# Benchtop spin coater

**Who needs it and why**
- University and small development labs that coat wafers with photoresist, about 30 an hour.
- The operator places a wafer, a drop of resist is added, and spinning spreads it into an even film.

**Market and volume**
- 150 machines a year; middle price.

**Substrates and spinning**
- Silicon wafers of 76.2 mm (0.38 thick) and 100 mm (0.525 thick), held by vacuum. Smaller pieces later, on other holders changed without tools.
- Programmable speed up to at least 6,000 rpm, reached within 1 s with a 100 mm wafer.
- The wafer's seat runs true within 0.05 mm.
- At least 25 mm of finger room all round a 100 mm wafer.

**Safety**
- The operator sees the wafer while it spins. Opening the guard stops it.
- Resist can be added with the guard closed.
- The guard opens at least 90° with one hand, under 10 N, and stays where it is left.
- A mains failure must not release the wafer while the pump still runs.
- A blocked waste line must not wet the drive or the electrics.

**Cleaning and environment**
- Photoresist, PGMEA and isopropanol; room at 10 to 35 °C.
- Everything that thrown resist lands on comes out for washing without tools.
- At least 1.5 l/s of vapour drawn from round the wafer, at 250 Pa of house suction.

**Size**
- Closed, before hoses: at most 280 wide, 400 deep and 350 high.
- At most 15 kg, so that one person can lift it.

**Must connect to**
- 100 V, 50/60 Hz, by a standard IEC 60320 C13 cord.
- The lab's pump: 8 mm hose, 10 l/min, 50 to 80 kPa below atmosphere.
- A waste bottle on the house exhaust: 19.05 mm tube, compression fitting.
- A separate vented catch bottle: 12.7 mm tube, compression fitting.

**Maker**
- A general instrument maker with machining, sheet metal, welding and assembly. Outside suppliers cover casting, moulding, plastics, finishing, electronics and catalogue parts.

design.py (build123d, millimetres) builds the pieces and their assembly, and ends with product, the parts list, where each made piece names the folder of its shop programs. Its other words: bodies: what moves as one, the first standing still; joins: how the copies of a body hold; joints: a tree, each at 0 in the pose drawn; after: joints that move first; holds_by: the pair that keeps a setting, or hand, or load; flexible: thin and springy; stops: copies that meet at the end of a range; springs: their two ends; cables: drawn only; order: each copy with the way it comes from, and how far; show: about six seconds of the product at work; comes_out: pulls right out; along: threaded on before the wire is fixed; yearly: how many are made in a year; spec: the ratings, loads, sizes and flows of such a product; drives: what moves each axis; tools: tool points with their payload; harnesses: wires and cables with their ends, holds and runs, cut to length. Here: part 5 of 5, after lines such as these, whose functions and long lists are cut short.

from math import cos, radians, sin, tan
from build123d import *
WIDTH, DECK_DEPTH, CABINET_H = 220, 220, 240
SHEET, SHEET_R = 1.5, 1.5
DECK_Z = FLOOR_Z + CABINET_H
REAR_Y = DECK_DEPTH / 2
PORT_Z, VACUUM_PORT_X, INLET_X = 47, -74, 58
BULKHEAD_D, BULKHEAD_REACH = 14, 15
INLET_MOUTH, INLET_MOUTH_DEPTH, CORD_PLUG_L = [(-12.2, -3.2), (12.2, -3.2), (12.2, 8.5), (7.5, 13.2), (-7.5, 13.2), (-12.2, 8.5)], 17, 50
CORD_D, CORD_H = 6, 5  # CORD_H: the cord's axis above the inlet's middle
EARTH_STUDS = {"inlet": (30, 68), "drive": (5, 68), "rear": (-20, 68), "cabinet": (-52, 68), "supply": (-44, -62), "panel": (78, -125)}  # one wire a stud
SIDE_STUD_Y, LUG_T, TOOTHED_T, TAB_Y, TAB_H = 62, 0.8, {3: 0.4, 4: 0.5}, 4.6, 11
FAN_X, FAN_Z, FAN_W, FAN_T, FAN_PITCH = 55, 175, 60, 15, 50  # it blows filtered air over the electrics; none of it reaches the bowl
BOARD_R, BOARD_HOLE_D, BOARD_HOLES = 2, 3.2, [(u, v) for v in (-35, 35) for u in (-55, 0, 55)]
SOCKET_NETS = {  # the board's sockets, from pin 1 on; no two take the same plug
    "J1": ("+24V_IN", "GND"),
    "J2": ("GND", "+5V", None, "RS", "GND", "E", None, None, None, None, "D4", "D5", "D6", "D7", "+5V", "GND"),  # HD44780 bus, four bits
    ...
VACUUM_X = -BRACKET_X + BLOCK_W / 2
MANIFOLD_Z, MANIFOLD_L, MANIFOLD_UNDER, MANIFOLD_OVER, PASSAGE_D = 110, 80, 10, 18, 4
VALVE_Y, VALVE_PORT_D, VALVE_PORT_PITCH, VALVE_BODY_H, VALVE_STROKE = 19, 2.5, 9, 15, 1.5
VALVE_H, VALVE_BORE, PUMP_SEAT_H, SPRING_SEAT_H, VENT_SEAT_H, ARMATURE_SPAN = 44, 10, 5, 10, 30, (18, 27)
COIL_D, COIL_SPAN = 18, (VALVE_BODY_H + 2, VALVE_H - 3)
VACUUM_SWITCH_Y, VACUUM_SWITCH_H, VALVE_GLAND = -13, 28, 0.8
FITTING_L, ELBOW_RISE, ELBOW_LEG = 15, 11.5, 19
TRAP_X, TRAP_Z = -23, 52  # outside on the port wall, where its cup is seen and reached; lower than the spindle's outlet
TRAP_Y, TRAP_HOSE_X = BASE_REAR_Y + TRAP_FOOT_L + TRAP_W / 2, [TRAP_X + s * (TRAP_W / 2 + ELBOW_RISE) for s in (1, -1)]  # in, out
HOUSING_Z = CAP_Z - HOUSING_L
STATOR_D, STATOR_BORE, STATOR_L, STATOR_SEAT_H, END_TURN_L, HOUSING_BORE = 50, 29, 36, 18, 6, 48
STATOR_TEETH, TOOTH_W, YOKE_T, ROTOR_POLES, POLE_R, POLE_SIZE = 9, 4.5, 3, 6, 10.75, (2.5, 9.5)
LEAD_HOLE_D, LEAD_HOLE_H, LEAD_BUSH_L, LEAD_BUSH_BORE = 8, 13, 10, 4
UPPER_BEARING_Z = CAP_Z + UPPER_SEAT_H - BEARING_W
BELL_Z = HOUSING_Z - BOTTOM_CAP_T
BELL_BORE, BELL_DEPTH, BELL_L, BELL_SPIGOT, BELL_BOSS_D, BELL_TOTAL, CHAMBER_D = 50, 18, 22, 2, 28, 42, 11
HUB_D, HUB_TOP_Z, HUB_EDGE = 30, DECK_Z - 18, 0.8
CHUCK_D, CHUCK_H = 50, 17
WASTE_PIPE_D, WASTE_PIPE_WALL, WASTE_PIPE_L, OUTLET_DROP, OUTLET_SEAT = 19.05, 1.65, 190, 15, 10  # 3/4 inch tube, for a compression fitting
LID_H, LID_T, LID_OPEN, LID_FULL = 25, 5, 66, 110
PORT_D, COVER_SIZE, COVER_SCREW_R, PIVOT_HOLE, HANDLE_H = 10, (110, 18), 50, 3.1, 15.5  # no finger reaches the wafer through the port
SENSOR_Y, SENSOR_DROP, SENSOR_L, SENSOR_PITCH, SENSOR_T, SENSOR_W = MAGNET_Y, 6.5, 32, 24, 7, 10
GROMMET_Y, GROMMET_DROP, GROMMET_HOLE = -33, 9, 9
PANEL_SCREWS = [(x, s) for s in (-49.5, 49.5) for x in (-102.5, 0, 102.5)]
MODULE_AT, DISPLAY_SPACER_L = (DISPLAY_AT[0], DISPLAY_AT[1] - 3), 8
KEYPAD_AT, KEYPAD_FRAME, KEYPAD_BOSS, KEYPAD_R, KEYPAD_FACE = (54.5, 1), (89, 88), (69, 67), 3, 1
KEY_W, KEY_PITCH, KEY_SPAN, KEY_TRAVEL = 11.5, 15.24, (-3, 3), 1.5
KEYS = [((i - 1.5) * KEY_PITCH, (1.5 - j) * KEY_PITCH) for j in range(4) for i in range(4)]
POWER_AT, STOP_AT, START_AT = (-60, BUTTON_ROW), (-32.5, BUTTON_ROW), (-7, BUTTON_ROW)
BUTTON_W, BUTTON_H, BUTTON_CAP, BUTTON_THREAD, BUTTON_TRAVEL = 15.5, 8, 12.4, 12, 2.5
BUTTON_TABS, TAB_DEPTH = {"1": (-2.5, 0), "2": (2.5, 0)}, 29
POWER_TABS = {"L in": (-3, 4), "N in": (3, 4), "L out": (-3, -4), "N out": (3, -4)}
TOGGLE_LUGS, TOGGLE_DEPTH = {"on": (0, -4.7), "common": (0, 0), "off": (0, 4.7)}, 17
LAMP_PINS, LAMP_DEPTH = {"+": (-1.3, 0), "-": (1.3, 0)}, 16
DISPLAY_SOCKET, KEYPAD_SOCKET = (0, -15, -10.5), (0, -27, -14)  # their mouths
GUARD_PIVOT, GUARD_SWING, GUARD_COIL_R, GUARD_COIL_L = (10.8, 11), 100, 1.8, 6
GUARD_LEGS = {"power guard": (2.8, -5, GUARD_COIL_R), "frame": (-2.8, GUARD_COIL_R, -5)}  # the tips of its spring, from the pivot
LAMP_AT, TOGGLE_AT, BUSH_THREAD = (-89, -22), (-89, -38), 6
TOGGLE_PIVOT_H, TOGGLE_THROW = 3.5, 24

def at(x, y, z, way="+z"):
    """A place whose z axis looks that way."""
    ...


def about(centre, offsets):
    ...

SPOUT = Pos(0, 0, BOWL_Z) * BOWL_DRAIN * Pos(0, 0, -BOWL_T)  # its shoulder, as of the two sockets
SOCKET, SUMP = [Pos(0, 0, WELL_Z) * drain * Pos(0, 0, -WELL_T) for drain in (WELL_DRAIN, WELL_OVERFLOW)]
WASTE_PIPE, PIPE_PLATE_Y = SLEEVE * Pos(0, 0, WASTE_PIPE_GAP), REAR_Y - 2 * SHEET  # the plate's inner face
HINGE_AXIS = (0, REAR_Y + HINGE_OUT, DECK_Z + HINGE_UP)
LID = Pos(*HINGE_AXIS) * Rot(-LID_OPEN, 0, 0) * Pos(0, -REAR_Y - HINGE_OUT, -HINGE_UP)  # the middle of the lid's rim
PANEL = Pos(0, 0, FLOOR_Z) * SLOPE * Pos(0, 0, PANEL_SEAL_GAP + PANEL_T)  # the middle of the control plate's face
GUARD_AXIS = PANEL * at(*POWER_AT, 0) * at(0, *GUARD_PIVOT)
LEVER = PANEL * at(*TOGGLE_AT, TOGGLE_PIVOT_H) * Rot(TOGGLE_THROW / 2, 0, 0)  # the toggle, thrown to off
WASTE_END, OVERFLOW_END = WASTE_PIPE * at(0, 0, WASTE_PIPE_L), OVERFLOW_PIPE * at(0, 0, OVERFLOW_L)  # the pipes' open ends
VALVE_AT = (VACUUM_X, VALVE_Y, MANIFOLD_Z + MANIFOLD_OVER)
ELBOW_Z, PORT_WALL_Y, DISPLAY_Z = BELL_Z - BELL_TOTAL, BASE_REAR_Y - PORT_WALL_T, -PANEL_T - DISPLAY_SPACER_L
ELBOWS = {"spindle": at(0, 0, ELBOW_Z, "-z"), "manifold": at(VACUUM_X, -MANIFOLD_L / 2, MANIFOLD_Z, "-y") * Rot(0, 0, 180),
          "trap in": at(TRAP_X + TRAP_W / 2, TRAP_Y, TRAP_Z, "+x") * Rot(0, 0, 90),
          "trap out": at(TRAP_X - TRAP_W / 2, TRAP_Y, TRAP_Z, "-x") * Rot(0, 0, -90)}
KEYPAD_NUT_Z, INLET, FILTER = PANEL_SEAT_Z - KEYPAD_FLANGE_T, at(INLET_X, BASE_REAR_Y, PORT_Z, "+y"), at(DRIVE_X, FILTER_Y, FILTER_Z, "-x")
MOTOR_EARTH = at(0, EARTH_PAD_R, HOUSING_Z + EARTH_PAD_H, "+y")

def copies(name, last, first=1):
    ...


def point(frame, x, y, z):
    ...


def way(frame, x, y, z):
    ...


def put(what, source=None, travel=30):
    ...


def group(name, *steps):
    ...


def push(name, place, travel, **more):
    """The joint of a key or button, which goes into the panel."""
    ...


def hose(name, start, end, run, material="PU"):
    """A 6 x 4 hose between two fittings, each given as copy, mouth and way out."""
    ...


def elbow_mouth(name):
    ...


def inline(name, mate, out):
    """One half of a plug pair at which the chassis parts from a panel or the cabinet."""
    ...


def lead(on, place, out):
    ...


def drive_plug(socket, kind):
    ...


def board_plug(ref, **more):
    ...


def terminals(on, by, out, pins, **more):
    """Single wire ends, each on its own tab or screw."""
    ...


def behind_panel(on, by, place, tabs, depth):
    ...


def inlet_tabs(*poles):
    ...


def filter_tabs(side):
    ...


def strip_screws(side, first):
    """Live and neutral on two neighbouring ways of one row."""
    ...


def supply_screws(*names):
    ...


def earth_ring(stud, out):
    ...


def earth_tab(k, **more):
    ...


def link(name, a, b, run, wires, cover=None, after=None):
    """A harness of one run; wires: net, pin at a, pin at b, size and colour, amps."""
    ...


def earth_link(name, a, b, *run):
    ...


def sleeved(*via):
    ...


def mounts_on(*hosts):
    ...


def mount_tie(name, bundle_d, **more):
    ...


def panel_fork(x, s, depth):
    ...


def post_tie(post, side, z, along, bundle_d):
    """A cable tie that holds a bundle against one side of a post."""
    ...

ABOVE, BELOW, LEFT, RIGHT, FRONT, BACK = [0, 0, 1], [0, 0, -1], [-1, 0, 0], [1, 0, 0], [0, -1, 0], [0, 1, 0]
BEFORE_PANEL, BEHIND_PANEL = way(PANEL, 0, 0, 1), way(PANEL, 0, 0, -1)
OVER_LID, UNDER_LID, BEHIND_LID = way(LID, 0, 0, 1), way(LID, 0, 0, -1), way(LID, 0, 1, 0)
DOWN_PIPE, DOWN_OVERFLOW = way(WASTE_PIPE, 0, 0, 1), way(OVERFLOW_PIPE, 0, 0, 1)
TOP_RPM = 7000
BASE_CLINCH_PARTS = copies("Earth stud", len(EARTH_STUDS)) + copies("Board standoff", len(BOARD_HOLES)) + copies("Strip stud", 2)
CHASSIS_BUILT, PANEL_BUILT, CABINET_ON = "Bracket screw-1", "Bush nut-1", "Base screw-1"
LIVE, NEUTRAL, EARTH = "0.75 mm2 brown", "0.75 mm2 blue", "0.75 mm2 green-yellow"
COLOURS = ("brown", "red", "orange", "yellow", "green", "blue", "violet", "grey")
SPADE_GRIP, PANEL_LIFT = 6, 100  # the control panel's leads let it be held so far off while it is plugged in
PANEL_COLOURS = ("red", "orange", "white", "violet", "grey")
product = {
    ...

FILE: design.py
    "joints": [
        {"name": "spindle", "type": "hinge", "on": "frame", "moves": "spindle", "at": [0, 0, UPPER_BEARING_Z], "axis": ABOVE},
        {"name": "lid", "type": "hinge", "on": "frame", "moves": "lid", "at": list(HINGE_AXIS), "axis": LEFT,
         "range": [-LID_OPEN, LID_FULL - LID_OPEN], "holds_by": ["Hinge fork-1", "Hinge knuckle-1"]},
        {"name": "port cover", "type": "hinge", "on": "lid", "moves": "port cover", "at": point(LID, 0, -COVER_SCREW_R, LID_H), "axis": OVER_LID,
         "holds_by": ["Pivot washer-1", "Port cover-1"]},
        {"name": "chuck", "type": "slide", "on": "spindle", "moves": "chuck", "at": [0, 0, HUB_TOP_Z], "axis": ABOVE, "range": [0, 30], "comes_out": True},
        {"name": "splash ring", "type": "slide", "on": "bowl", "moves": "splash ring", "at": [0, 0, DECK_Z], "axis": ABOVE, "range": [0, 30],
         "comes_out": True, "holds_by": "hand", "after": {"lid": LID_FULL - LID_OPEN}},
        {"name": "bowl", "type": "slide", "on": "frame", "moves": "bowl", "at": [0, 0, DECK_Z], "axis": ABOVE, "range": [0, 45],
         "comes_out": True, "holds_by": "hand", "after": {"lid": LID_FULL - LID_OPEN, "chuck": 30}},
        {"name": "valve", "type": "slide", "on": "frame", "moves": "valve", "at": list(VALVE_AT), "axis": BELOW, "range": [0, VALVE_STROKE]},
        {"name": "fan", "type": "hinge", "on": "frame", "moves": "fan", "at": [FAN_X, REAR_Y - SHEET - FAN_T / 2, FAN_Z], "axis": BACK},
        {"name": "power guard", "type": "hinge", "on": "frame", "moves": "power guard", "axis": LEFT, "range": [0, GUARD_SWING], "holds_by": "hand",
         "at": point(GUARD_AXIS, 0, 0, 0)},
        push("power button", POWER_AT, BUTTON_TRAVEL, after={"power guard": GUARD_SWING}),
        push("stop button", STOP_AT, BUTTON_TRAVEL),
        push("start button", START_AT, BUTTON_TRAVEL),
        {"name": "vacuum toggle", "type": "hinge", "on": "frame", "moves": "vacuum toggle", "at": point(PANEL, *TOGGLE_AT, TOGGLE_PIVOT_H),
         "axis": LEFT, "range": [0, TOGGLE_THROW], "holds_by": ["Toggle switch-1", "Toggle lever-1"]},
        *[push(f"key {k}", place, KEY_TRAVEL) for k, place in enumerate(about(KEYPAD_AT, KEYS), 1)],
    ],
    "stops": [
        {"joint": "lid", "at": -LID_OPEN, "between": ["Lid front wall-1", "Cabinet wrap-1"]},
        {"joint": "lid", "at": LID_FULL - LID_OPEN, "between": ["Hinge knuckle-1", "Hinge fork-1"]},
        {"joint": "chuck", "at": 0, "between": ["Chuck-1", "Hub-1"]},
        {"joint": "splash ring", "at": 0, "between": ["Splash ring-1", "Bowl-1"]},
        {"joint": "bowl", "at": 0, "between": ["Bowl-1", "Cabinet wrap-1"]},
        *[{"joint": "valve", "at": lift, "between": ["Valve plunger-1", "Valve body-1"]} for lift in (0, VALVE_STROKE)],
    ],
    "springs": [{"copy": "Valve spring-1", "from": ["valve", point(at(*VALVE_AT), 0, 0, ARMATURE_SPAN[0])],
                 "to": ["frame", point(at(*VALVE_AT), 0, 0, SPRING_SEAT_H)]},
                {"copy": "Guard spring-1", **{end: [body, point(GUARD_AXIS, *tip)] for end, (body, tip) in zip(("to", "from"), GUARD_LEGS.items())}}],
    "drives": [  # the spindle has no holding brake: the servo drive stops it electrically
        {"joint": "spindle", "by": ["Motor stator-1", "Motor rotor-1"], "rated": 0.14, "peak": 0.42, "speed": TOP_RPM * 6, "brake": False},
        {"joint": "valve", "by": ["Valve coil-1", "Valve plunger-1"], "rated": 6, "peak": 6, "speed": 100, "brake": False},
        {"joint": "fan", "by": ["Fan frame-1", "Fan rotor-1"], "rated": 0.002, "peak": 0.003, "speed": 3600 * 6, "brake": False},
    ],
    "tools": [{"on": "Chuck-1", "at": [0, 0, HUB_TOP_Z + CHUCK_H], "payload_kg": 0.05}],
    # Mains 100 V, 2 A: cord, fused inlet, filter, two-pole power switch with its lamp, terminal strip (Inlet, Mains, Power tail).
    #   Servo drive, 1.6 A (Drive feed); it feeds the stator (Motor) and reads the encoder with its commutation tracks (Encoder).
    #   Power supply, 0.4 A (Supply feed).
    #   Earth: inlet to a stud of its own in the base; from five more to drive, supply, cabinet, rear panel and control plate;
    #   from the drive to the motor housing.
    # 24 V, 0.5 A, from the supply to the board's J1 (24 V), fused there at 1 A:
    #   valve 0.1 A on J5, vacuum switch on J6, fan 0.06 A on J7 (Loom, Fan tail); start, stop, toggle and lamp on J3 (Panel lead, Panel).
    #   Stop button and lid switch (J4, Lid lead, Lid switch) lie in series with the coil of the drive's enable relay; when it drops, the drive brakes.
    #   Enable, alarm, at-rest signal and the speed command, an RS-422 train of 200 pulses a turn, on J8 (Command).
    #   The program powers the valve to vent the chuck: at rest, or 30 s after the drive has failed. Without power the wafer stays held.
    # 5 V, 0.5 A, made on the board: microcontroller, display 0.4 A on J2 (Display), keypad on J9 (Keypad).
    "harnesses": [
        hose("Pump hose", ("Bulkhead fitting-1", [VACUUM_PORT_X, PORT_WALL_Y - BULKHEAD_REACH, PORT_Z + ELBOW_LEG], ABOVE),
             ("Hose fitting-1", [VACUUM_X, MANIFOLD_L / 2 + FITTING_L, MANIFOLD_Z], BACK), [66]),
        {**hose("Trap hose", elbow_mouth("trap out"), elbow_mouth("manifold"), [104, [TRAP_HOSE_X[1], PORT_WALL_Y, TRAP_Z], "mount", 92]),
         "holds": {"mount": mount_tie("trap hose", 6.5)}},
        hose("Chuck hose", elbow_mouth("spindle"), elbow_mouth("trap in"), [102, [TRAP_HOSE_X[0], PORT_WALL_Y, TRAP_Z]], "PE"),

        # The cord unplugs; only its first stretch is laid
        {"name": "Mains cord", "after": "Cord plug-1",
         "ends": {"plug": {"on": "Mains inlet-1", "drawn": "Cord plug-1", "by": "C13", "at": point(INLET, 0, CORD_H, CORD_PLUG_L), "out": BACK},
                  "wall": {"by": "open", "at": [-30, 235, 4], "out": RIGHT}},
         "runs": [["plug", 145, "wall"]],
         "cables": [{"kind": "3x0.75 mains cable", "d": CORD_D, "from": "wall", "to": "plug",
                     "cores": [["L", "1", "1", "brown", 2], ["N", "2", "2", "blue", 2], ["PE", "3", "3", "green-yellow", 0]]}]},
        link("Inlet", inlet_tabs("L", "N"), filter_tabs(BACK), [56], [("L_FUSED", "L", "L", LIVE, 2), ("N", "N", "N", NEUTRAL, 2)], after="Filter nut-1"),
        {"name": "Mains", "after": CHASSIS_BUILT,
         "ends": {"filter": filter_tabs(FRONT), "strip": strip_screws(FRONT, 3), "plug": inline("power", "Power tail.a", FRONT)},
         "holds": {"floor": mount_tie("floor", 5.5), "fork": {"at": [0, -66, 61], "along": [-0.8, 0, 0.6]}, "post": post_tie(1, FRONT, 93, ABOVE, 7),
                   "supply": mount_tie("supply", 6.5)},
         "runs": [sleeved("filter", 45, "floor", 65, "fork", 60, "post", 75, "supply", 85, [-78, -137, 124], "plug"),
                  sleeved("strip", 45, "fork")],
         "wires": [["L_FILTERED", "filter.L", "plug.1", LIVE, 2], ["N_FILTERED", "filter.N", "plug.2", NEUTRAL, 2],
                   ["L_ON", "plug.3", "strip.L", LIVE, 2], ["N_ON", "plug.4", "strip.N", NEUTRAL, 2]]},
        link("Power tail", inline("power", "Mains.plug", BACK), behind_panel("Power switch-1", "spade 2.8", POWER_AT, POWER_TABS, TAB_DEPTH - SPADE_GRIP),
             [110, [-82, -68, 152], [-72, -112, 160]],
             [("L_FILTERED", 1, "L in", LIVE, 2), ("N_FILTERED", 2, "N in", NEUTRAL, 2), ("L_ON", 3, "L out", LIVE, 2), ("N_ON", 4, "N out", NEUTRAL, 2)],
             "sleeve", PANEL_BUILT),
        link("Supply feed", strip_screws(FRONT, 1), supply_screws("L", "N"), [90, [-26, -72, 39], [-58, -56, 47]],
             [("L_ON", "L", "L", LIVE, 0.4), ("N_ON", "N", "N", NEUTRAL, 0.4)], "sleeve"),
        {"name": "Drive feed", "after": CHASSIS_BUILT,
         "ends": {"strip": strip_screws(BACK, 3), "earth": earth_ring("drive", FRONT), "drive": drive_plug("mains", "pluggable 5.08 3")},
         "holds": {"low": post_tie(4, BACK, 75, ABOVE, 6.5), "high": mount_tie("drive feed", 6)},
         "runs": [sleeved("strip", 122, [22, 45, 37], "low", 90, "high", 100, [70, 64, 200], "drive"), ["earth", 75, "low"]],
         "wires": [["L_ON", "strip.L", "drive.1", LIVE, 1.6], ["N_ON", "strip.N", "drive.2", NEUTRAL, 1.6], ["PE", "earth.1", "drive.3", EARTH]]},
        earth_link("Inlet earth", inlet_tabs("PE"), earth_ring("inlet", RIGHT), 50, [56, 62, 37]),
        earth_link("Supply earth", earth_ring("supply", LEFT), supply_screws("PE"), 65, [-68, -48, 43]),
        earth_link("Cabinet earth", earth_ring("cabinet", LEFT), earth_tab(1, after=CABINET_ON), 85, [-88, 66, 60]),
        earth_link("Rear earth", earth_ring("rear", LEFT), earth_tab(3), 100, [-42, 72, 55]),
        earth_link("Panel earth", earth_ring("panel", FRONT), earth_tab(2), 310, [80, -168, 60], [84, -130, 115], [66, -86, 158], [25, -108, 172]),
        {"name": "Motor", "after": CHASSIS_BUILT,
         "ends": {"motor": lead("Motor winding-1", [0, HOUSING_BORE / 2 - 1, HOUSING_Z + LEAD_HOLE_H], BACK),
                  "drive": {**drive_plug("motor", "pluggable 5.08 4"), "fitted_in_place": True},
                  "earth": terminals("Housing earth screw-1", "ring M4", RIGHT, {"PE": point(MOTOR_EARTH, 0, 0, TOOTHED_T[4])}, row=BACK)},
         "holds": {"post": post_tie(4, BACK, 177, ABOVE, 5)},
         "runs": [sleeved("motor", 85, [4, 52, 143], "post", 112, [52, 55, 205], "drive"), ["earth", 45, [26, 48, 157], "post"]],
         "wires": [*[[phase, f"motor.{pin}", f"drive.{pin}", f"AWG20 {colour} PTFE 600 V", 1.2]
                     for pin, (phase, colour) in enumerate(zip("UVW", ("red", "white", "black")), 1)], ["PE", "earth.1", "drive.4", EARTH]]},

        {"name": "Encoder", "after": CHASSIS_BUILT,
         "ends": {"encoder": lead("Encoder case-1", [0, -21, BELL_Z - BELL_SPIGOT - 7], FRONT), "drive": drive_plug("encoder", "JST PH 12")},
         "holds": {"post": post_tie(2, FRONT, 177, ABOVE, 4.5)},
         "runs": [["encoder", 115, "post", 112, [52, -48, 208], "drive"]],
         "cables": [{"kind": "12x0.05 screened cable", "d": 4, "from": "encoder", "to": "drive",
                     "cores": [[net, str(pin), str(pin), colour, 0.1] for pin, (net, colour) in enumerate(zip(
                         ("E0V", "E5V", "A+", "A-", "B+", "B-", "Z+", "Z-", "POLE_U", "POLE_V", "POLE_W", "E0V"),
                         (*COLOURS, "white", "pink", "turquoise", "black")), 1)]}]},
        {"name": "Command", "after": CHASSIS_BUILT,
         "ends": {"board": board_plug("J8"), "drive": drive_plug("command", "JST XH 8")},
         "holds": {"mount": mount_tie("command", 4)},
         "runs": [["board", 132, "mount", 146, [38, -75, 200], "drive"]],
         "cables": [{"kind": "8x0.08 screened cable", "d": 3.6, "from": "board", "to": "drive",
                     "cores": [[net, str(pin), str(pin), colour, 0.02] for pin, (net, colour) in enumerate(zip(SOCKET_NETS["J8"], COLOURS), 1)]}]},
        link("24 V", supply_screws("-V", "+V"), board_plug("J1"), [80, [-58, -60, 75]],
             [("+24V_IN", "+V", 1, "AWG20 red", 0.5), ("GND", "-V", 2, "AWG20 black", 0.5)], "twisted"),
        {"name": "Loom", "after": CHASSIS_BUILT,
         "ends": {"coil": lead("Valve coil-1", [VACUUM_X + COIL_D / 2, VALVE_Y, VALVE_AT[2] + COIL_SPAN[0] + 5], RIGHT),
                  "sensor": lead("Vacuum switch-1", [VACUUM_X, VACUUM_SWITCH_Y, VALVE_AT[2] + VACUUM_SWITCH_H], ABOVE),
                  "fan": inline("fan", "Fan tail.plug", LEFT),
                  **{ref: board_plug(ref) for ref in ("J5", "J6", "J7")}},
         "holds": {"high": post_tie(1, FRONT, 155, BELOW, 4), "low": post_tie(1, FRONT, 135, BELOW, 4.5), "rear": post_tie(3, BACK, 140, ABOVE, 3),
                   "fork": {"at": [-6, -98, 71], "along": BELOW}},
         "runs": [["coil", 100, [-50, -5, 165], [-53, -40, 172], "high", 22, "low", 96, [-22, -58, 114], "fork", 35, "J5"], ["sensor", 70, "high"],
                  ["fan", 45, "rear", 148, [-50, 35, 163], [-51, -42, 152], "low"], ["fork", 35, "J6"], ["fork", 45, "J7"]],
         "wires": [["+24V", "J5.1", "coil.1", "AWG24 red", 0.1], ["VALVE", "J5.2", "coil.2", "AWG24 black", 0.1],
                   ["+24V", "J6.1", "sensor.1", "AWG26 red", 0.01], ["VACUUM", "J6.3", "sensor.2", "AWG26 white", 0.01],
                   ["+24V", "J7.1", "fan.1", "AWG26 red", 0.06], ["GND", "J7.2", "fan.2", "AWG26 black", 0.06]]},
        {"name": "Fan tail", "after": "Fan nut-1",
         "ends": {"fan": lead("Fan frame-1", [FAN_X - 15, REAR_Y - SHEET - FAN_T / 2, FAN_Z - FAN_W / 2], BELOW),
                  "plug": inline("fan", "Loom.fan", RIGHT)},
         "holds": {"mount": mount_tie("fan", 2.6)},
         "runs": [["fan", 24, "mount", 65, "plug"]],
         "wires": [["+24V", "plug.1", "fan.1", "AWG26 red", 0.06], ["GND", "plug.2", "fan.2", "AWG26 black", 0.06]]},
        {"name": "Lid switch", "after": "Lid switch nut-1",
         "ends": {"reed": lead("Lid switch-1", [1.5 - WIDTH / 2 - SENSOR_T, SENSOR_Y + SENSOR_L / 2, DECK_Z - GROMMET_DROP], BACK),
                  "plug": {**inline("lid", "Lid lead.b", ABOVE), "fitted_in_place": True}},  # its housing goes on behind the grommet
         "holds": {"rear": mount_tie("reed rear", 2.6), "front": mount_tie("reed front", 2.6)},
         "runs": [["reed", 65, *[[x - WIDTH / 2, GROMMET_Y, DECK_Z - GROMMET_DROP] for x in (-3, 4)], "rear", 55, "front", 72, "plug"]],
         "wires": [["STOP_OK", "plug.1", "reed.1", "AWG26 black", 0.03], ["LID_OK", "plug.3", "reed.2", "AWG26 black", 0.03]]},
        {**link("Lid lead", board_plug("J4"), inline("lid", "Lid switch.plug", BELOW), [95, "mount", 55],
                [("STOP_OK", 1, 1, "AWG26 black", 0.03), ("LID_OK", 3, 3, "AWG26 black", 0.03)]), "holds": {"mount": mount_tie("lid lead", 2.6)}},
        link("Panel lead", board_plug("J3"), inline("panel", "Panel.plug", BELOW), [165, [-8, -163, 105], [5, -130, 100]],
             [(net, pin, pin, f"AWG26 {colour}", 0.04) for pin, (net, colour) in enumerate(zip(SOCKET_NETS["J3"], PANEL_COLOURS), 1)], "spiral"),
        {"name": "Panel", "after": PANEL_BUILT,
         "ends": {"toggle": behind_panel("Toggle switch-1", "solder", TOGGLE_AT, {lug: TOGGLE_LUGS[lug] for lug in ("common", "on")}, TOGGLE_DEPTH),
                  "lamp": behind_panel("Lamp holder-1", "solder", LAMP_AT, LAMP_PINS, LAMP_DEPTH),
                  "stop": behind_panel("Stop switch-1", "solder", STOP_AT, BUTTON_TABS, TAB_DEPTH),
                  "start": behind_panel("Start switch-1", "solder", START_AT, BUTTON_TABS, TAB_DEPTH), "plug": inline("panel", "Panel lead.b", ABOVE)},
         "holds": {"fork": panel_fork(-72, -44, 26), "left": panel_fork(-20, -40, 40), "right": panel_fork(6, -28, 42),
                   "mount": mount_tie("switches", 4.5)},
         "runs": [["toggle", 22, "fork"], ["lamp", 35, "fork"], sleeved("fork", 60, "left"), ["stop", 20, "left", 30, "right"], ["start", 20, "right"],
                  {"via": ["right", 50, "mount", 90, [18, -110, 205], "plug"], "cover": "spiral"}],
         "wires": [*[["+24V", start, end, "AWG26 red", 0.04] for start, end in (
                       ("plug.1", "start.1"), ("start.1", "stop.1"), ("stop.1", "toggle.common"), ("toggle.common", "lamp.+"))],
                   ["STOP_OK", "plug.2", "stop.2", "AWG26 orange", 0.03], ["START", "plug.3", "start.2", "AWG26 white", 0.01],
                   ["TOGGLE", "plug.4", "toggle.on", "AWG26 violet", 0.01], ["LAMP", "plug.5", "lamp.-", "AWG26 grey", 0.01]]},
        {"name": "Keypad", "after": CHASSIS_BUILT,
         "ends": {"board": board_plug("J9"),
                  "keypad": {"on": "Keypad-1", "by": "JST PH 8", "at": point(PANEL * at(*KEYPAD_AT, 0), *KEYPAD_SOCKET), "out": BEHIND_PANEL, "row": RIGHT}},
         "runs": [{"via": ["board", 245, [70, -160, 85], [38, -115, 105], [62, -108, 145], "keypad"], "cover": "ties"}],
         "wires": [[net, f"board.{pin}", f"keypad.{pin}", f"AWG28 {colour}", 0.001] for pin, (net, colour) in enumerate(zip(SOCKET_NETS["J9"], COLOURS), 1)]},

        {"name": "Display", "after": CHASSIS_BUILT,
         "ends": {"board": board_plug("J2", exit=FRONT),
                  "display": {"on": "Display-1", "by": "IDC 2x8", "at": point(PANEL * at(*MODULE_AT, DISPLAY_Z), *DISPLAY_SOCKET), "out": BEHIND_PANEL,
                              "row": RIGHT, "exit": way(PANEL, 0, 1, 0)}},
         "runs": [["board", 285, [-37, -172, 95], [-37, -112, 130], [-40, -100, 180], "display"]],
         "cables": [{"kind": "ribbon 16-way", "from": "board", "to": "display", "amps": 0.4}]},
    ],
    # The screws of spindle and stand go in with threadlocker. The finished rotor is balanced to G2.5 (1.1 g mm) by drilling its two rings,
    # before the bearings go on. The hub is pressed on with the shaft's foot on the anvil, and its face must run within 0.01.
    # The encoder's hub is screwed fast against its shoulder. Its case is then turned in its slots until track U rises
    # where a direct current from phase U to V holds the rotor. The set screws, and those of control plate and bezel, go in with thread sealant.
    # The cemented lid and its port cover are faced with 0.05 polyester film before their inserts go in.
    # The steps below leave these out
    "order": [
        group("top cap", put("Top cap-1"), put(["Bearing inner ring-2", "Bearing outer ring-2"], BELOW),
              put("Bearing retainer-1", BELOW), put(copies("Retainer screw", 3), BELOW)),
        group("rotor", put("Shaft-1"), put("Balance ring-2", BELOW, 100), put("Feather key-1", RIGHT),
              put(["Motor rotor-1", *copies("Rotor magnet", ROTOR_POLES)], BELOW, 100), put("Balance ring-1", BELOW, 60),
              put(["Bearing inner ring-1", "Bearing outer ring-1"], BELOW, 50), put("@top cap", ABOVE, 65), put("Shaft circlip-1", ABOVE, 50)),
        group("vacuum cap", put("Vacuum cap-1"), put(["Rotary seal-1", "Seal garter-1"], ABOVE), put("Elbow fitting-1", BELOW)),
        group("hub", put("Hub-1"), put(copies("Drive pin", 2), ABOVE)),
        group("spindle", put("Motor housing-1"), put(["Motor stator-1", "Motor winding-1"], ABOVE, 70),
              put(["Lead bush-1", "Stator set screw-1"], BACK),
              put("Bottom cap-1", BELOW), put(copies("Bottom cap screw", 4), BELOW),
              put("Wave spring-1", ABOVE, 90), put("@rotor", ABOVE, 120), put(copies("Top cap screw", 4), ABOVE, 60),
              put("Guard cup-1", ABOVE, 50), put(copies("Guard cup washer", 3), ABOVE, 50), put(copies("Guard cup screw", 3), ABOVE, 60),
              put("@hub", ABOVE), put("Hub set screw-1", RIGHT, 50), put("Hub set screw-2", LEFT, 50), put("Nose O-ring-1", ABOVE),
              put(["Encoder case-1", "Encoder hub-1", "Encoder disc-1"], BELOW), put("Encoder set screw-1", RIGHT, 50), put("Encoder set screw-2", LEFT, 50),
              put(copies("Encoder washer", 2), BELOW, 40), put(copies("Encoder screw", 2), BELOW, 40),
              put("@vacuum cap", BELOW), put(copies("Vacuum cap screw", 3), BELOW, 70)),
        group("drive", put("Drive bracket-1"), put(copies("Bracket clinch nut", 2), ABOVE, 150), put(copies("Drive stud", 6), RIGHT),
              put("Servo drive-1", LEFT), put(["Mains filter-1", "Filter potting-1", *copies("Filter terminal", 2)], LEFT),
              put(copies("Drive nut", 4) + copies("Filter nut", 2), LEFT, 45),
              *map(put, mounts_on("Servo drive-1"), (BACK, FRONT))),
        group("manifold", put("Manifold-1"), put("Hose fitting-1", BACK), put("Elbow fitting-2", FRONT), put("Vacuum switch-1", ABOVE),
              put(copies("Valve O-ring", 2), ABOVE), put(["Valve body-1", "Valve coil-1", "Valve plunger-1", "Valve spring-1"], ABOVE),
              put(copies("Valve screw", 2), ABOVE, 50)),
        group("trap", put("Trap head-1"), put("Trap cup-1", BELOW), put("Elbow fitting-3", RIGHT), put("Elbow fitting-4", LEFT)),
        group("vacuum", put("Vacuum bracket-1"), put(copies("Block clinch nut", 2), LEFT), put(copies("Bracket clinch nut", 4, 3), ABOVE, 155),
              put("@manifold", RIGHT), put(copies("Block screw", 2) + mounts_on("Vacuum bracket-1"), RIGHT, 40)),
        group("left side", put("Left side-1"), put(copies("Base clinch nut", 3), ABOVE, 10), put(copies("Rear clinch nut", 3), FRONT, 10),
              put("Cabinet earth stud-1", BELOW), put("Tab washer-1", ABOVE), put("Earth tab-1", ABOVE), put("Tab nut-1", ABOVE)),
        group("right side", put("Right side-1"), put(copies("Base clinch nut", 6, 4), ABOVE, 10), put(copies("Rear clinch nut", 6, 4), FRONT, 10)),
        group("port cover", put("Port cover-1"), *[put(part, OVER_LID) for part in ("Handle insert-1", "Handle washer-1", "Handle nut-1", "Cover handle-1")]),
        group("lid", put("Lid top-1"), put(["Lid front wall-1", "Lid rear wall-1"], UNDER_LID), put(["Lid left wall-1", "Lid right wall-1"], UNDER_LID),
              put(copies("Hinge insert", 4), BEHIND_LID), put(copies("Magnet insert", 2), LEFT),
              put("Knob-1", RIGHT), put("Knob washer-1", LEFT), put("Knob nut-1", LEFT),
              put("Lid magnet-1", LEFT), put(copies("Magnet screw", 2), LEFT),
              put("@port cover", OVER_LID), put("Pivot washer-1", OVER_LID), put("Pivot wave washer-1", OVER_LID), put("Pivot screw-1", OVER_LID),
              put("Pivot washer-2", UNDER_LID), put("Pivot nut-1", UNDER_LID)),
        group("waste", put("Waste socket-1"), put("Waste sleeve-1", DOWN_PIPE)),
        group("overflow", put("Overflow socket-1"), put("Overflow pipe-1", DOWN_OVERFLOW)),
        group("pipe plate", put("Pipe plate-1"), put(copies("Pipe standoff", 2), FRONT)),
        group("well", put("Well-1"), put("@overflow", way(SUMP, 0, 0, -1)), put("@waste", way(SOCKET, 0, 0, -1)), put("@pipe plate", DOWN_OVERFLOW, 60)),
        group("waste pipe", put("Waste pipe-1"), put("Pipe flange-1", DOWN_PIPE, 50), put("Pipe O-ring-1", way(WASTE_PIPE, 0, 0, -1))),
        group("cabinet", put("Cabinet wrap-1"), put(copies("Panel clinch nut", len(PANEL_SCREWS)), BEHIND_PANEL, 300),
              put("Hinge bar-1", BELOW, CABINET_H), put("@well", BELOW, CABINET_H), put("@left side", LEFT), put("@right side", RIGHT),
              put("Grommet-1", LEFT), put("Lid switch-1", LEFT), put(copies("Lid switch screw", 2), LEFT),
              {"put": copies("Lid switch nut", 2) + mounts_on("Left side-1"), "path": [[6, 0, 0], [0, 0, -70], [20, 0, 0], [0, 0, -CABINET_H]]},
              put(["Hinge fork-1", "Hinge knuckle-1"], BACK), put(["Hinge fork-2", "Hinge knuckle-2"], BACK),
              put(copies("Fork screw", 4), BACK)),
        group("bezel", put("Display bezel-1"), put("Display filter-1", BEHIND_PANEL)),
        group("control panel", put("Control plate-1"), put(["Panel earth stud-1", *copies("Display stud", 4)], BEHIND_PANEL),
              put(copies("Keypad stud", 4), BEFORE_PANEL),
              put("@bezel", BEFORE_PANEL), put(copies("Bezel screw", 4), BEFORE_PANEL), put(copies("Bezel nut", 4), BEHIND_PANEL),
              put(copies("Display spacer", 4), BEHIND_PANEL), put("Display-1", BEHIND_PANEL), put(copies("Display nut", 4), BEHIND_PANEL),
              put("Keypad frame-1", BEFORE_PANEL), put("Keypad gasket-1", BEHIND_PANEL), put(copies("Keypad spacer", 4), BEHIND_PANEL),
              put(["Keypad-1", *copies("Key", len(KEYS))], BEHIND_PANEL), put(copies("Keypad nut", 4), BEHIND_PANEL),
              put("Tab washer-2", BEHIND_PANEL), put("Earth tab-2", BEHIND_PANEL), put(["Tab nut-2", *mounts_on("Keypad-1")], BEHIND_PANEL),
              put(["Power switch-1", "Power button-1", "Power guard-1", "Guard spring-1"], BEFORE_PANEL, 40), put("Power switch nut-1", BEHIND_PANEL, 40),
              put(["Stop switch-1", "Stop button-1"], BEFORE_PANEL, 40), put(["Start switch-1", "Start button-1"], BEFORE_PANEL, 40),
              put(copies("Switch nut", 2), BEHIND_PANEL, 40),
              put(["Lamp holder-1", "Vacuum lamp-1"], BEFORE_PANEL), put("Bush nut-2", BEHIND_PANEL),
              {"put": ["Toggle switch-1", "Toggle lever-1"], "path": [way(PANEL, 0, 0, -7.5), way(LEVER, 0, 0, -40)]},
              *[{"put": [ring], "path": [way(PANEL, 0, 0, 6), way(LEVER, 0, 0, 30)]} for ring in ("Toggle washer-1", "Bush nut-1")]),
        group("rear panel", put("Rear panel-1"), put("Rear earth stud-1", FRONT),
              put("Tab washer-3", FRONT), put("Earth tab-3", FRONT), put("Tab nut-3", FRONT),
              put(["Fan frame-1", "Fan rotor-1"], FRONT), put("Filter mat-1", BACK),
              put("Mat guard-1", BACK), put(copies("Fan screw", 4), BACK), put(copies("Fan nut", 4) + mounts_on("Rear panel-1"), FRONT)),
        group("port wall", put("Port wall-1"), put(copies("Wall clinch nut", 2), ABOVE, 60),
              put("Bulkhead fitting-1", FRONT, 45), put("Bulkhead nut-1", BACK),
              put("Mains inlet-1", BACK, 50), put(copies("Inlet screw", 2), BACK), put(copies("Inlet nut", 2), FRONT),
              put(copies("Hose grommet", 2), BACK), put("@trap", BACK), put(copies("Trap screw", 2), FRONT, 40)),
        group("bowl", put("Bowl-1"), put("Bowl collar-1", BELOW), *[put(part, way(SPOUT, 0, 0, -1)) for part in ("Bowl spout-1", "Spout V-ring-1")]),

        put("Base-1"), put(BASE_CLINCH_PARTS, BELOW), put(copies("Earth washer", len(EARTH_STUDS)) + mounts_on("Base-1"), ABOVE),
        put(copies("Foot", 4), BELOW), put(copies("Foot screw", 4), BELOW),
        put("@port wall", ABOVE), put(copies("Wall screw", 2), BELOW),
        put(copies("Post", 4), ABOVE), put(copies("Post screw", 4), BELOW), put("Motor plate-1", ABOVE), put(copies("Plate screw", 4), ABOVE),
        put("@spindle", ABOVE, 160), put(copies("Spindle screw", 4), ABOVE, 60), put("Housing earth washer-1", BACK),
        put("Terminal strip-1", ABOVE), put(copies("Strip pillar", 2), ABOVE),
        put("Controller board-1", ABOVE), put(copies("Board screw", len(BOARD_HOLES)), ABOVE),
        put("Power supply-1", ABOVE), put(copies("Supply screw", 2), BELOW), put(mounts_on("Power supply-1"), ABOVE),
        put("@drive", RIGHT, 60), put("@vacuum", LEFT, 60), put(copies("Bracket screw", 4), BELOW),
        put(copies("Earth nut", len(EARTH_STUDS)), ABOVE), put("Housing earth screw-1", BACK),
        put("Terminal cover-1", ABOVE), put(copies("Strip screw", 2), ABOVE),
        put("Well gasket-1", ABOVE, 40), put("@cabinet", ABOVE, 250), put(copies("Base screw", 6), BELOW),
        put("Panel gasket-1", BEFORE_PANEL), put(copies("Panel spacer", len(PANEL_SCREWS)), BEFORE_PANEL),
        put("@control panel", BEFORE_PANEL, PANEL_LIFT), put(copies("Panel screw", 6), BEFORE_PANEL),
        put("@rear panel", BACK, 75), put(copies("Rear screw", 6), BACK),
        put("@waste pipe", DOWN_PIPE, WASTE_PIPE_L), put(copies("Pipe screw", 2), BACK),
        put("@bowl", ABOVE, 60), put("Splash ring-1", ABOVE), put("Chuck-1", ABOVE, 45),
        put("@lid", way(LID, 0, -1, 0)), put(copies("Knuckle screw", 4), BEHIND_LID, 12),
        put("Cord plug-1", BACK),
    ],
    "show": [
        {"move": {"key 1": KEY_TRAVEL, "valve": VALVE_STROKE}, "seconds": 0.15},
        {"move": {"key 1": 0}, "seconds": 0.15},
        {"move": {"vacuum toggle": TOGGLE_THROW, "valve": 0}, "seconds": 0.3},
        {"move": {"lid": -LID_OPEN}, "seconds": 1},
        {"move": {"port cover": 75}, "seconds": 0.6},
        {"move": {"port cover": 0}, "seconds": 0.5},
        {"move": {"start button": BUTTON_TRAVEL}, "seconds": 0.2},
        {"move": {"start button": 0}, "seconds": 0.2},
        {"move": {"spindle": 2880, "fan": 1440}, "seconds": 2.2},
        {"move": {"lid": 0}, "seconds": 1},
        {"move": {"vacuum toggle": 0, "valve": VALVE_STROKE}, "seconds": 0.3},
    ],
    "spec": {
        "grams": 10000,
        "loads": [{"joint": "lid", "newtons": 20}, {"joint": "spindle", "newton_metres": 0.56}],
        "volts": 100, "watts": 200, "rpm": TOP_RPM, "wafer": 100, "mbar": 200, "range_c": [10, 35],
        "vacuum": ["Chuck-1", "Shaft-1", "Vacuum cap-1", "Manifold-1"],
        "wetted": ["Bowl-1", "Bowl collar-1", "Bowl spout-1", "Well-1", "Waste socket-1", "Waste pipe-1", "Splash ring-1", "Chuck-1", "Hub-1", "Guard cup-1",
                   "Spout V-ring-1", "Waste sleeve-1", "Pipe O-ring-1", "Overflow socket-1", "Overflow pipe-1", "Well gasket-1"],
        "meets": ["photoresist", "PGMEA", "isopropanol"],
        "flows": [{"of": "air", "bar": 0.8, "bore": 2, "open": {"valve": 0}, "shut": {"valve": VALVE_STROKE},
                   "in": point(ELBOWS["manifold"], 0, ELBOW_LEG - 2, ELBOW_RISE), "out": [VACUUM_X, MANIFOLD_L / 2 + FITTING_L - 2, MANIFOLD_Z]},
                  {"of": "air", "bar": 0.8, "bore": 2, "in": [0, 0, HUB_TOP_Z + CHUCK_H - 2], "out": [0, ELBOW_LEG - 2, ELBOW_Z - ELBOW_RISE]},
                  {"of": "solvent", "bar": 0, "bore": 14, "in": point(SPOUT, 0, 0, -1), "out": point(WASTE_END, 0, 0, -2)},
                  {"of": "solvent", "bar": 0, "bore": 8, "in": point(SUMP, 0, 0, -1), "out": point(OVERFLOW_END, 0, 0, -2)}],
        "mates": [["Chuck-1", "wafer chuck 100", [0, 0, HUB_TOP_Z + CHUCK_H], ABOVE],
                  ["Waste pipe-1", "tube 19.05", point(WASTE_END, 0, 0, 0), DOWN_PIPE],
                  ["Overflow pipe-1", "tube 12.7", point(OVERFLOW_END, 0, 0, 0), DOWN_OVERFLOW]],
    },
}
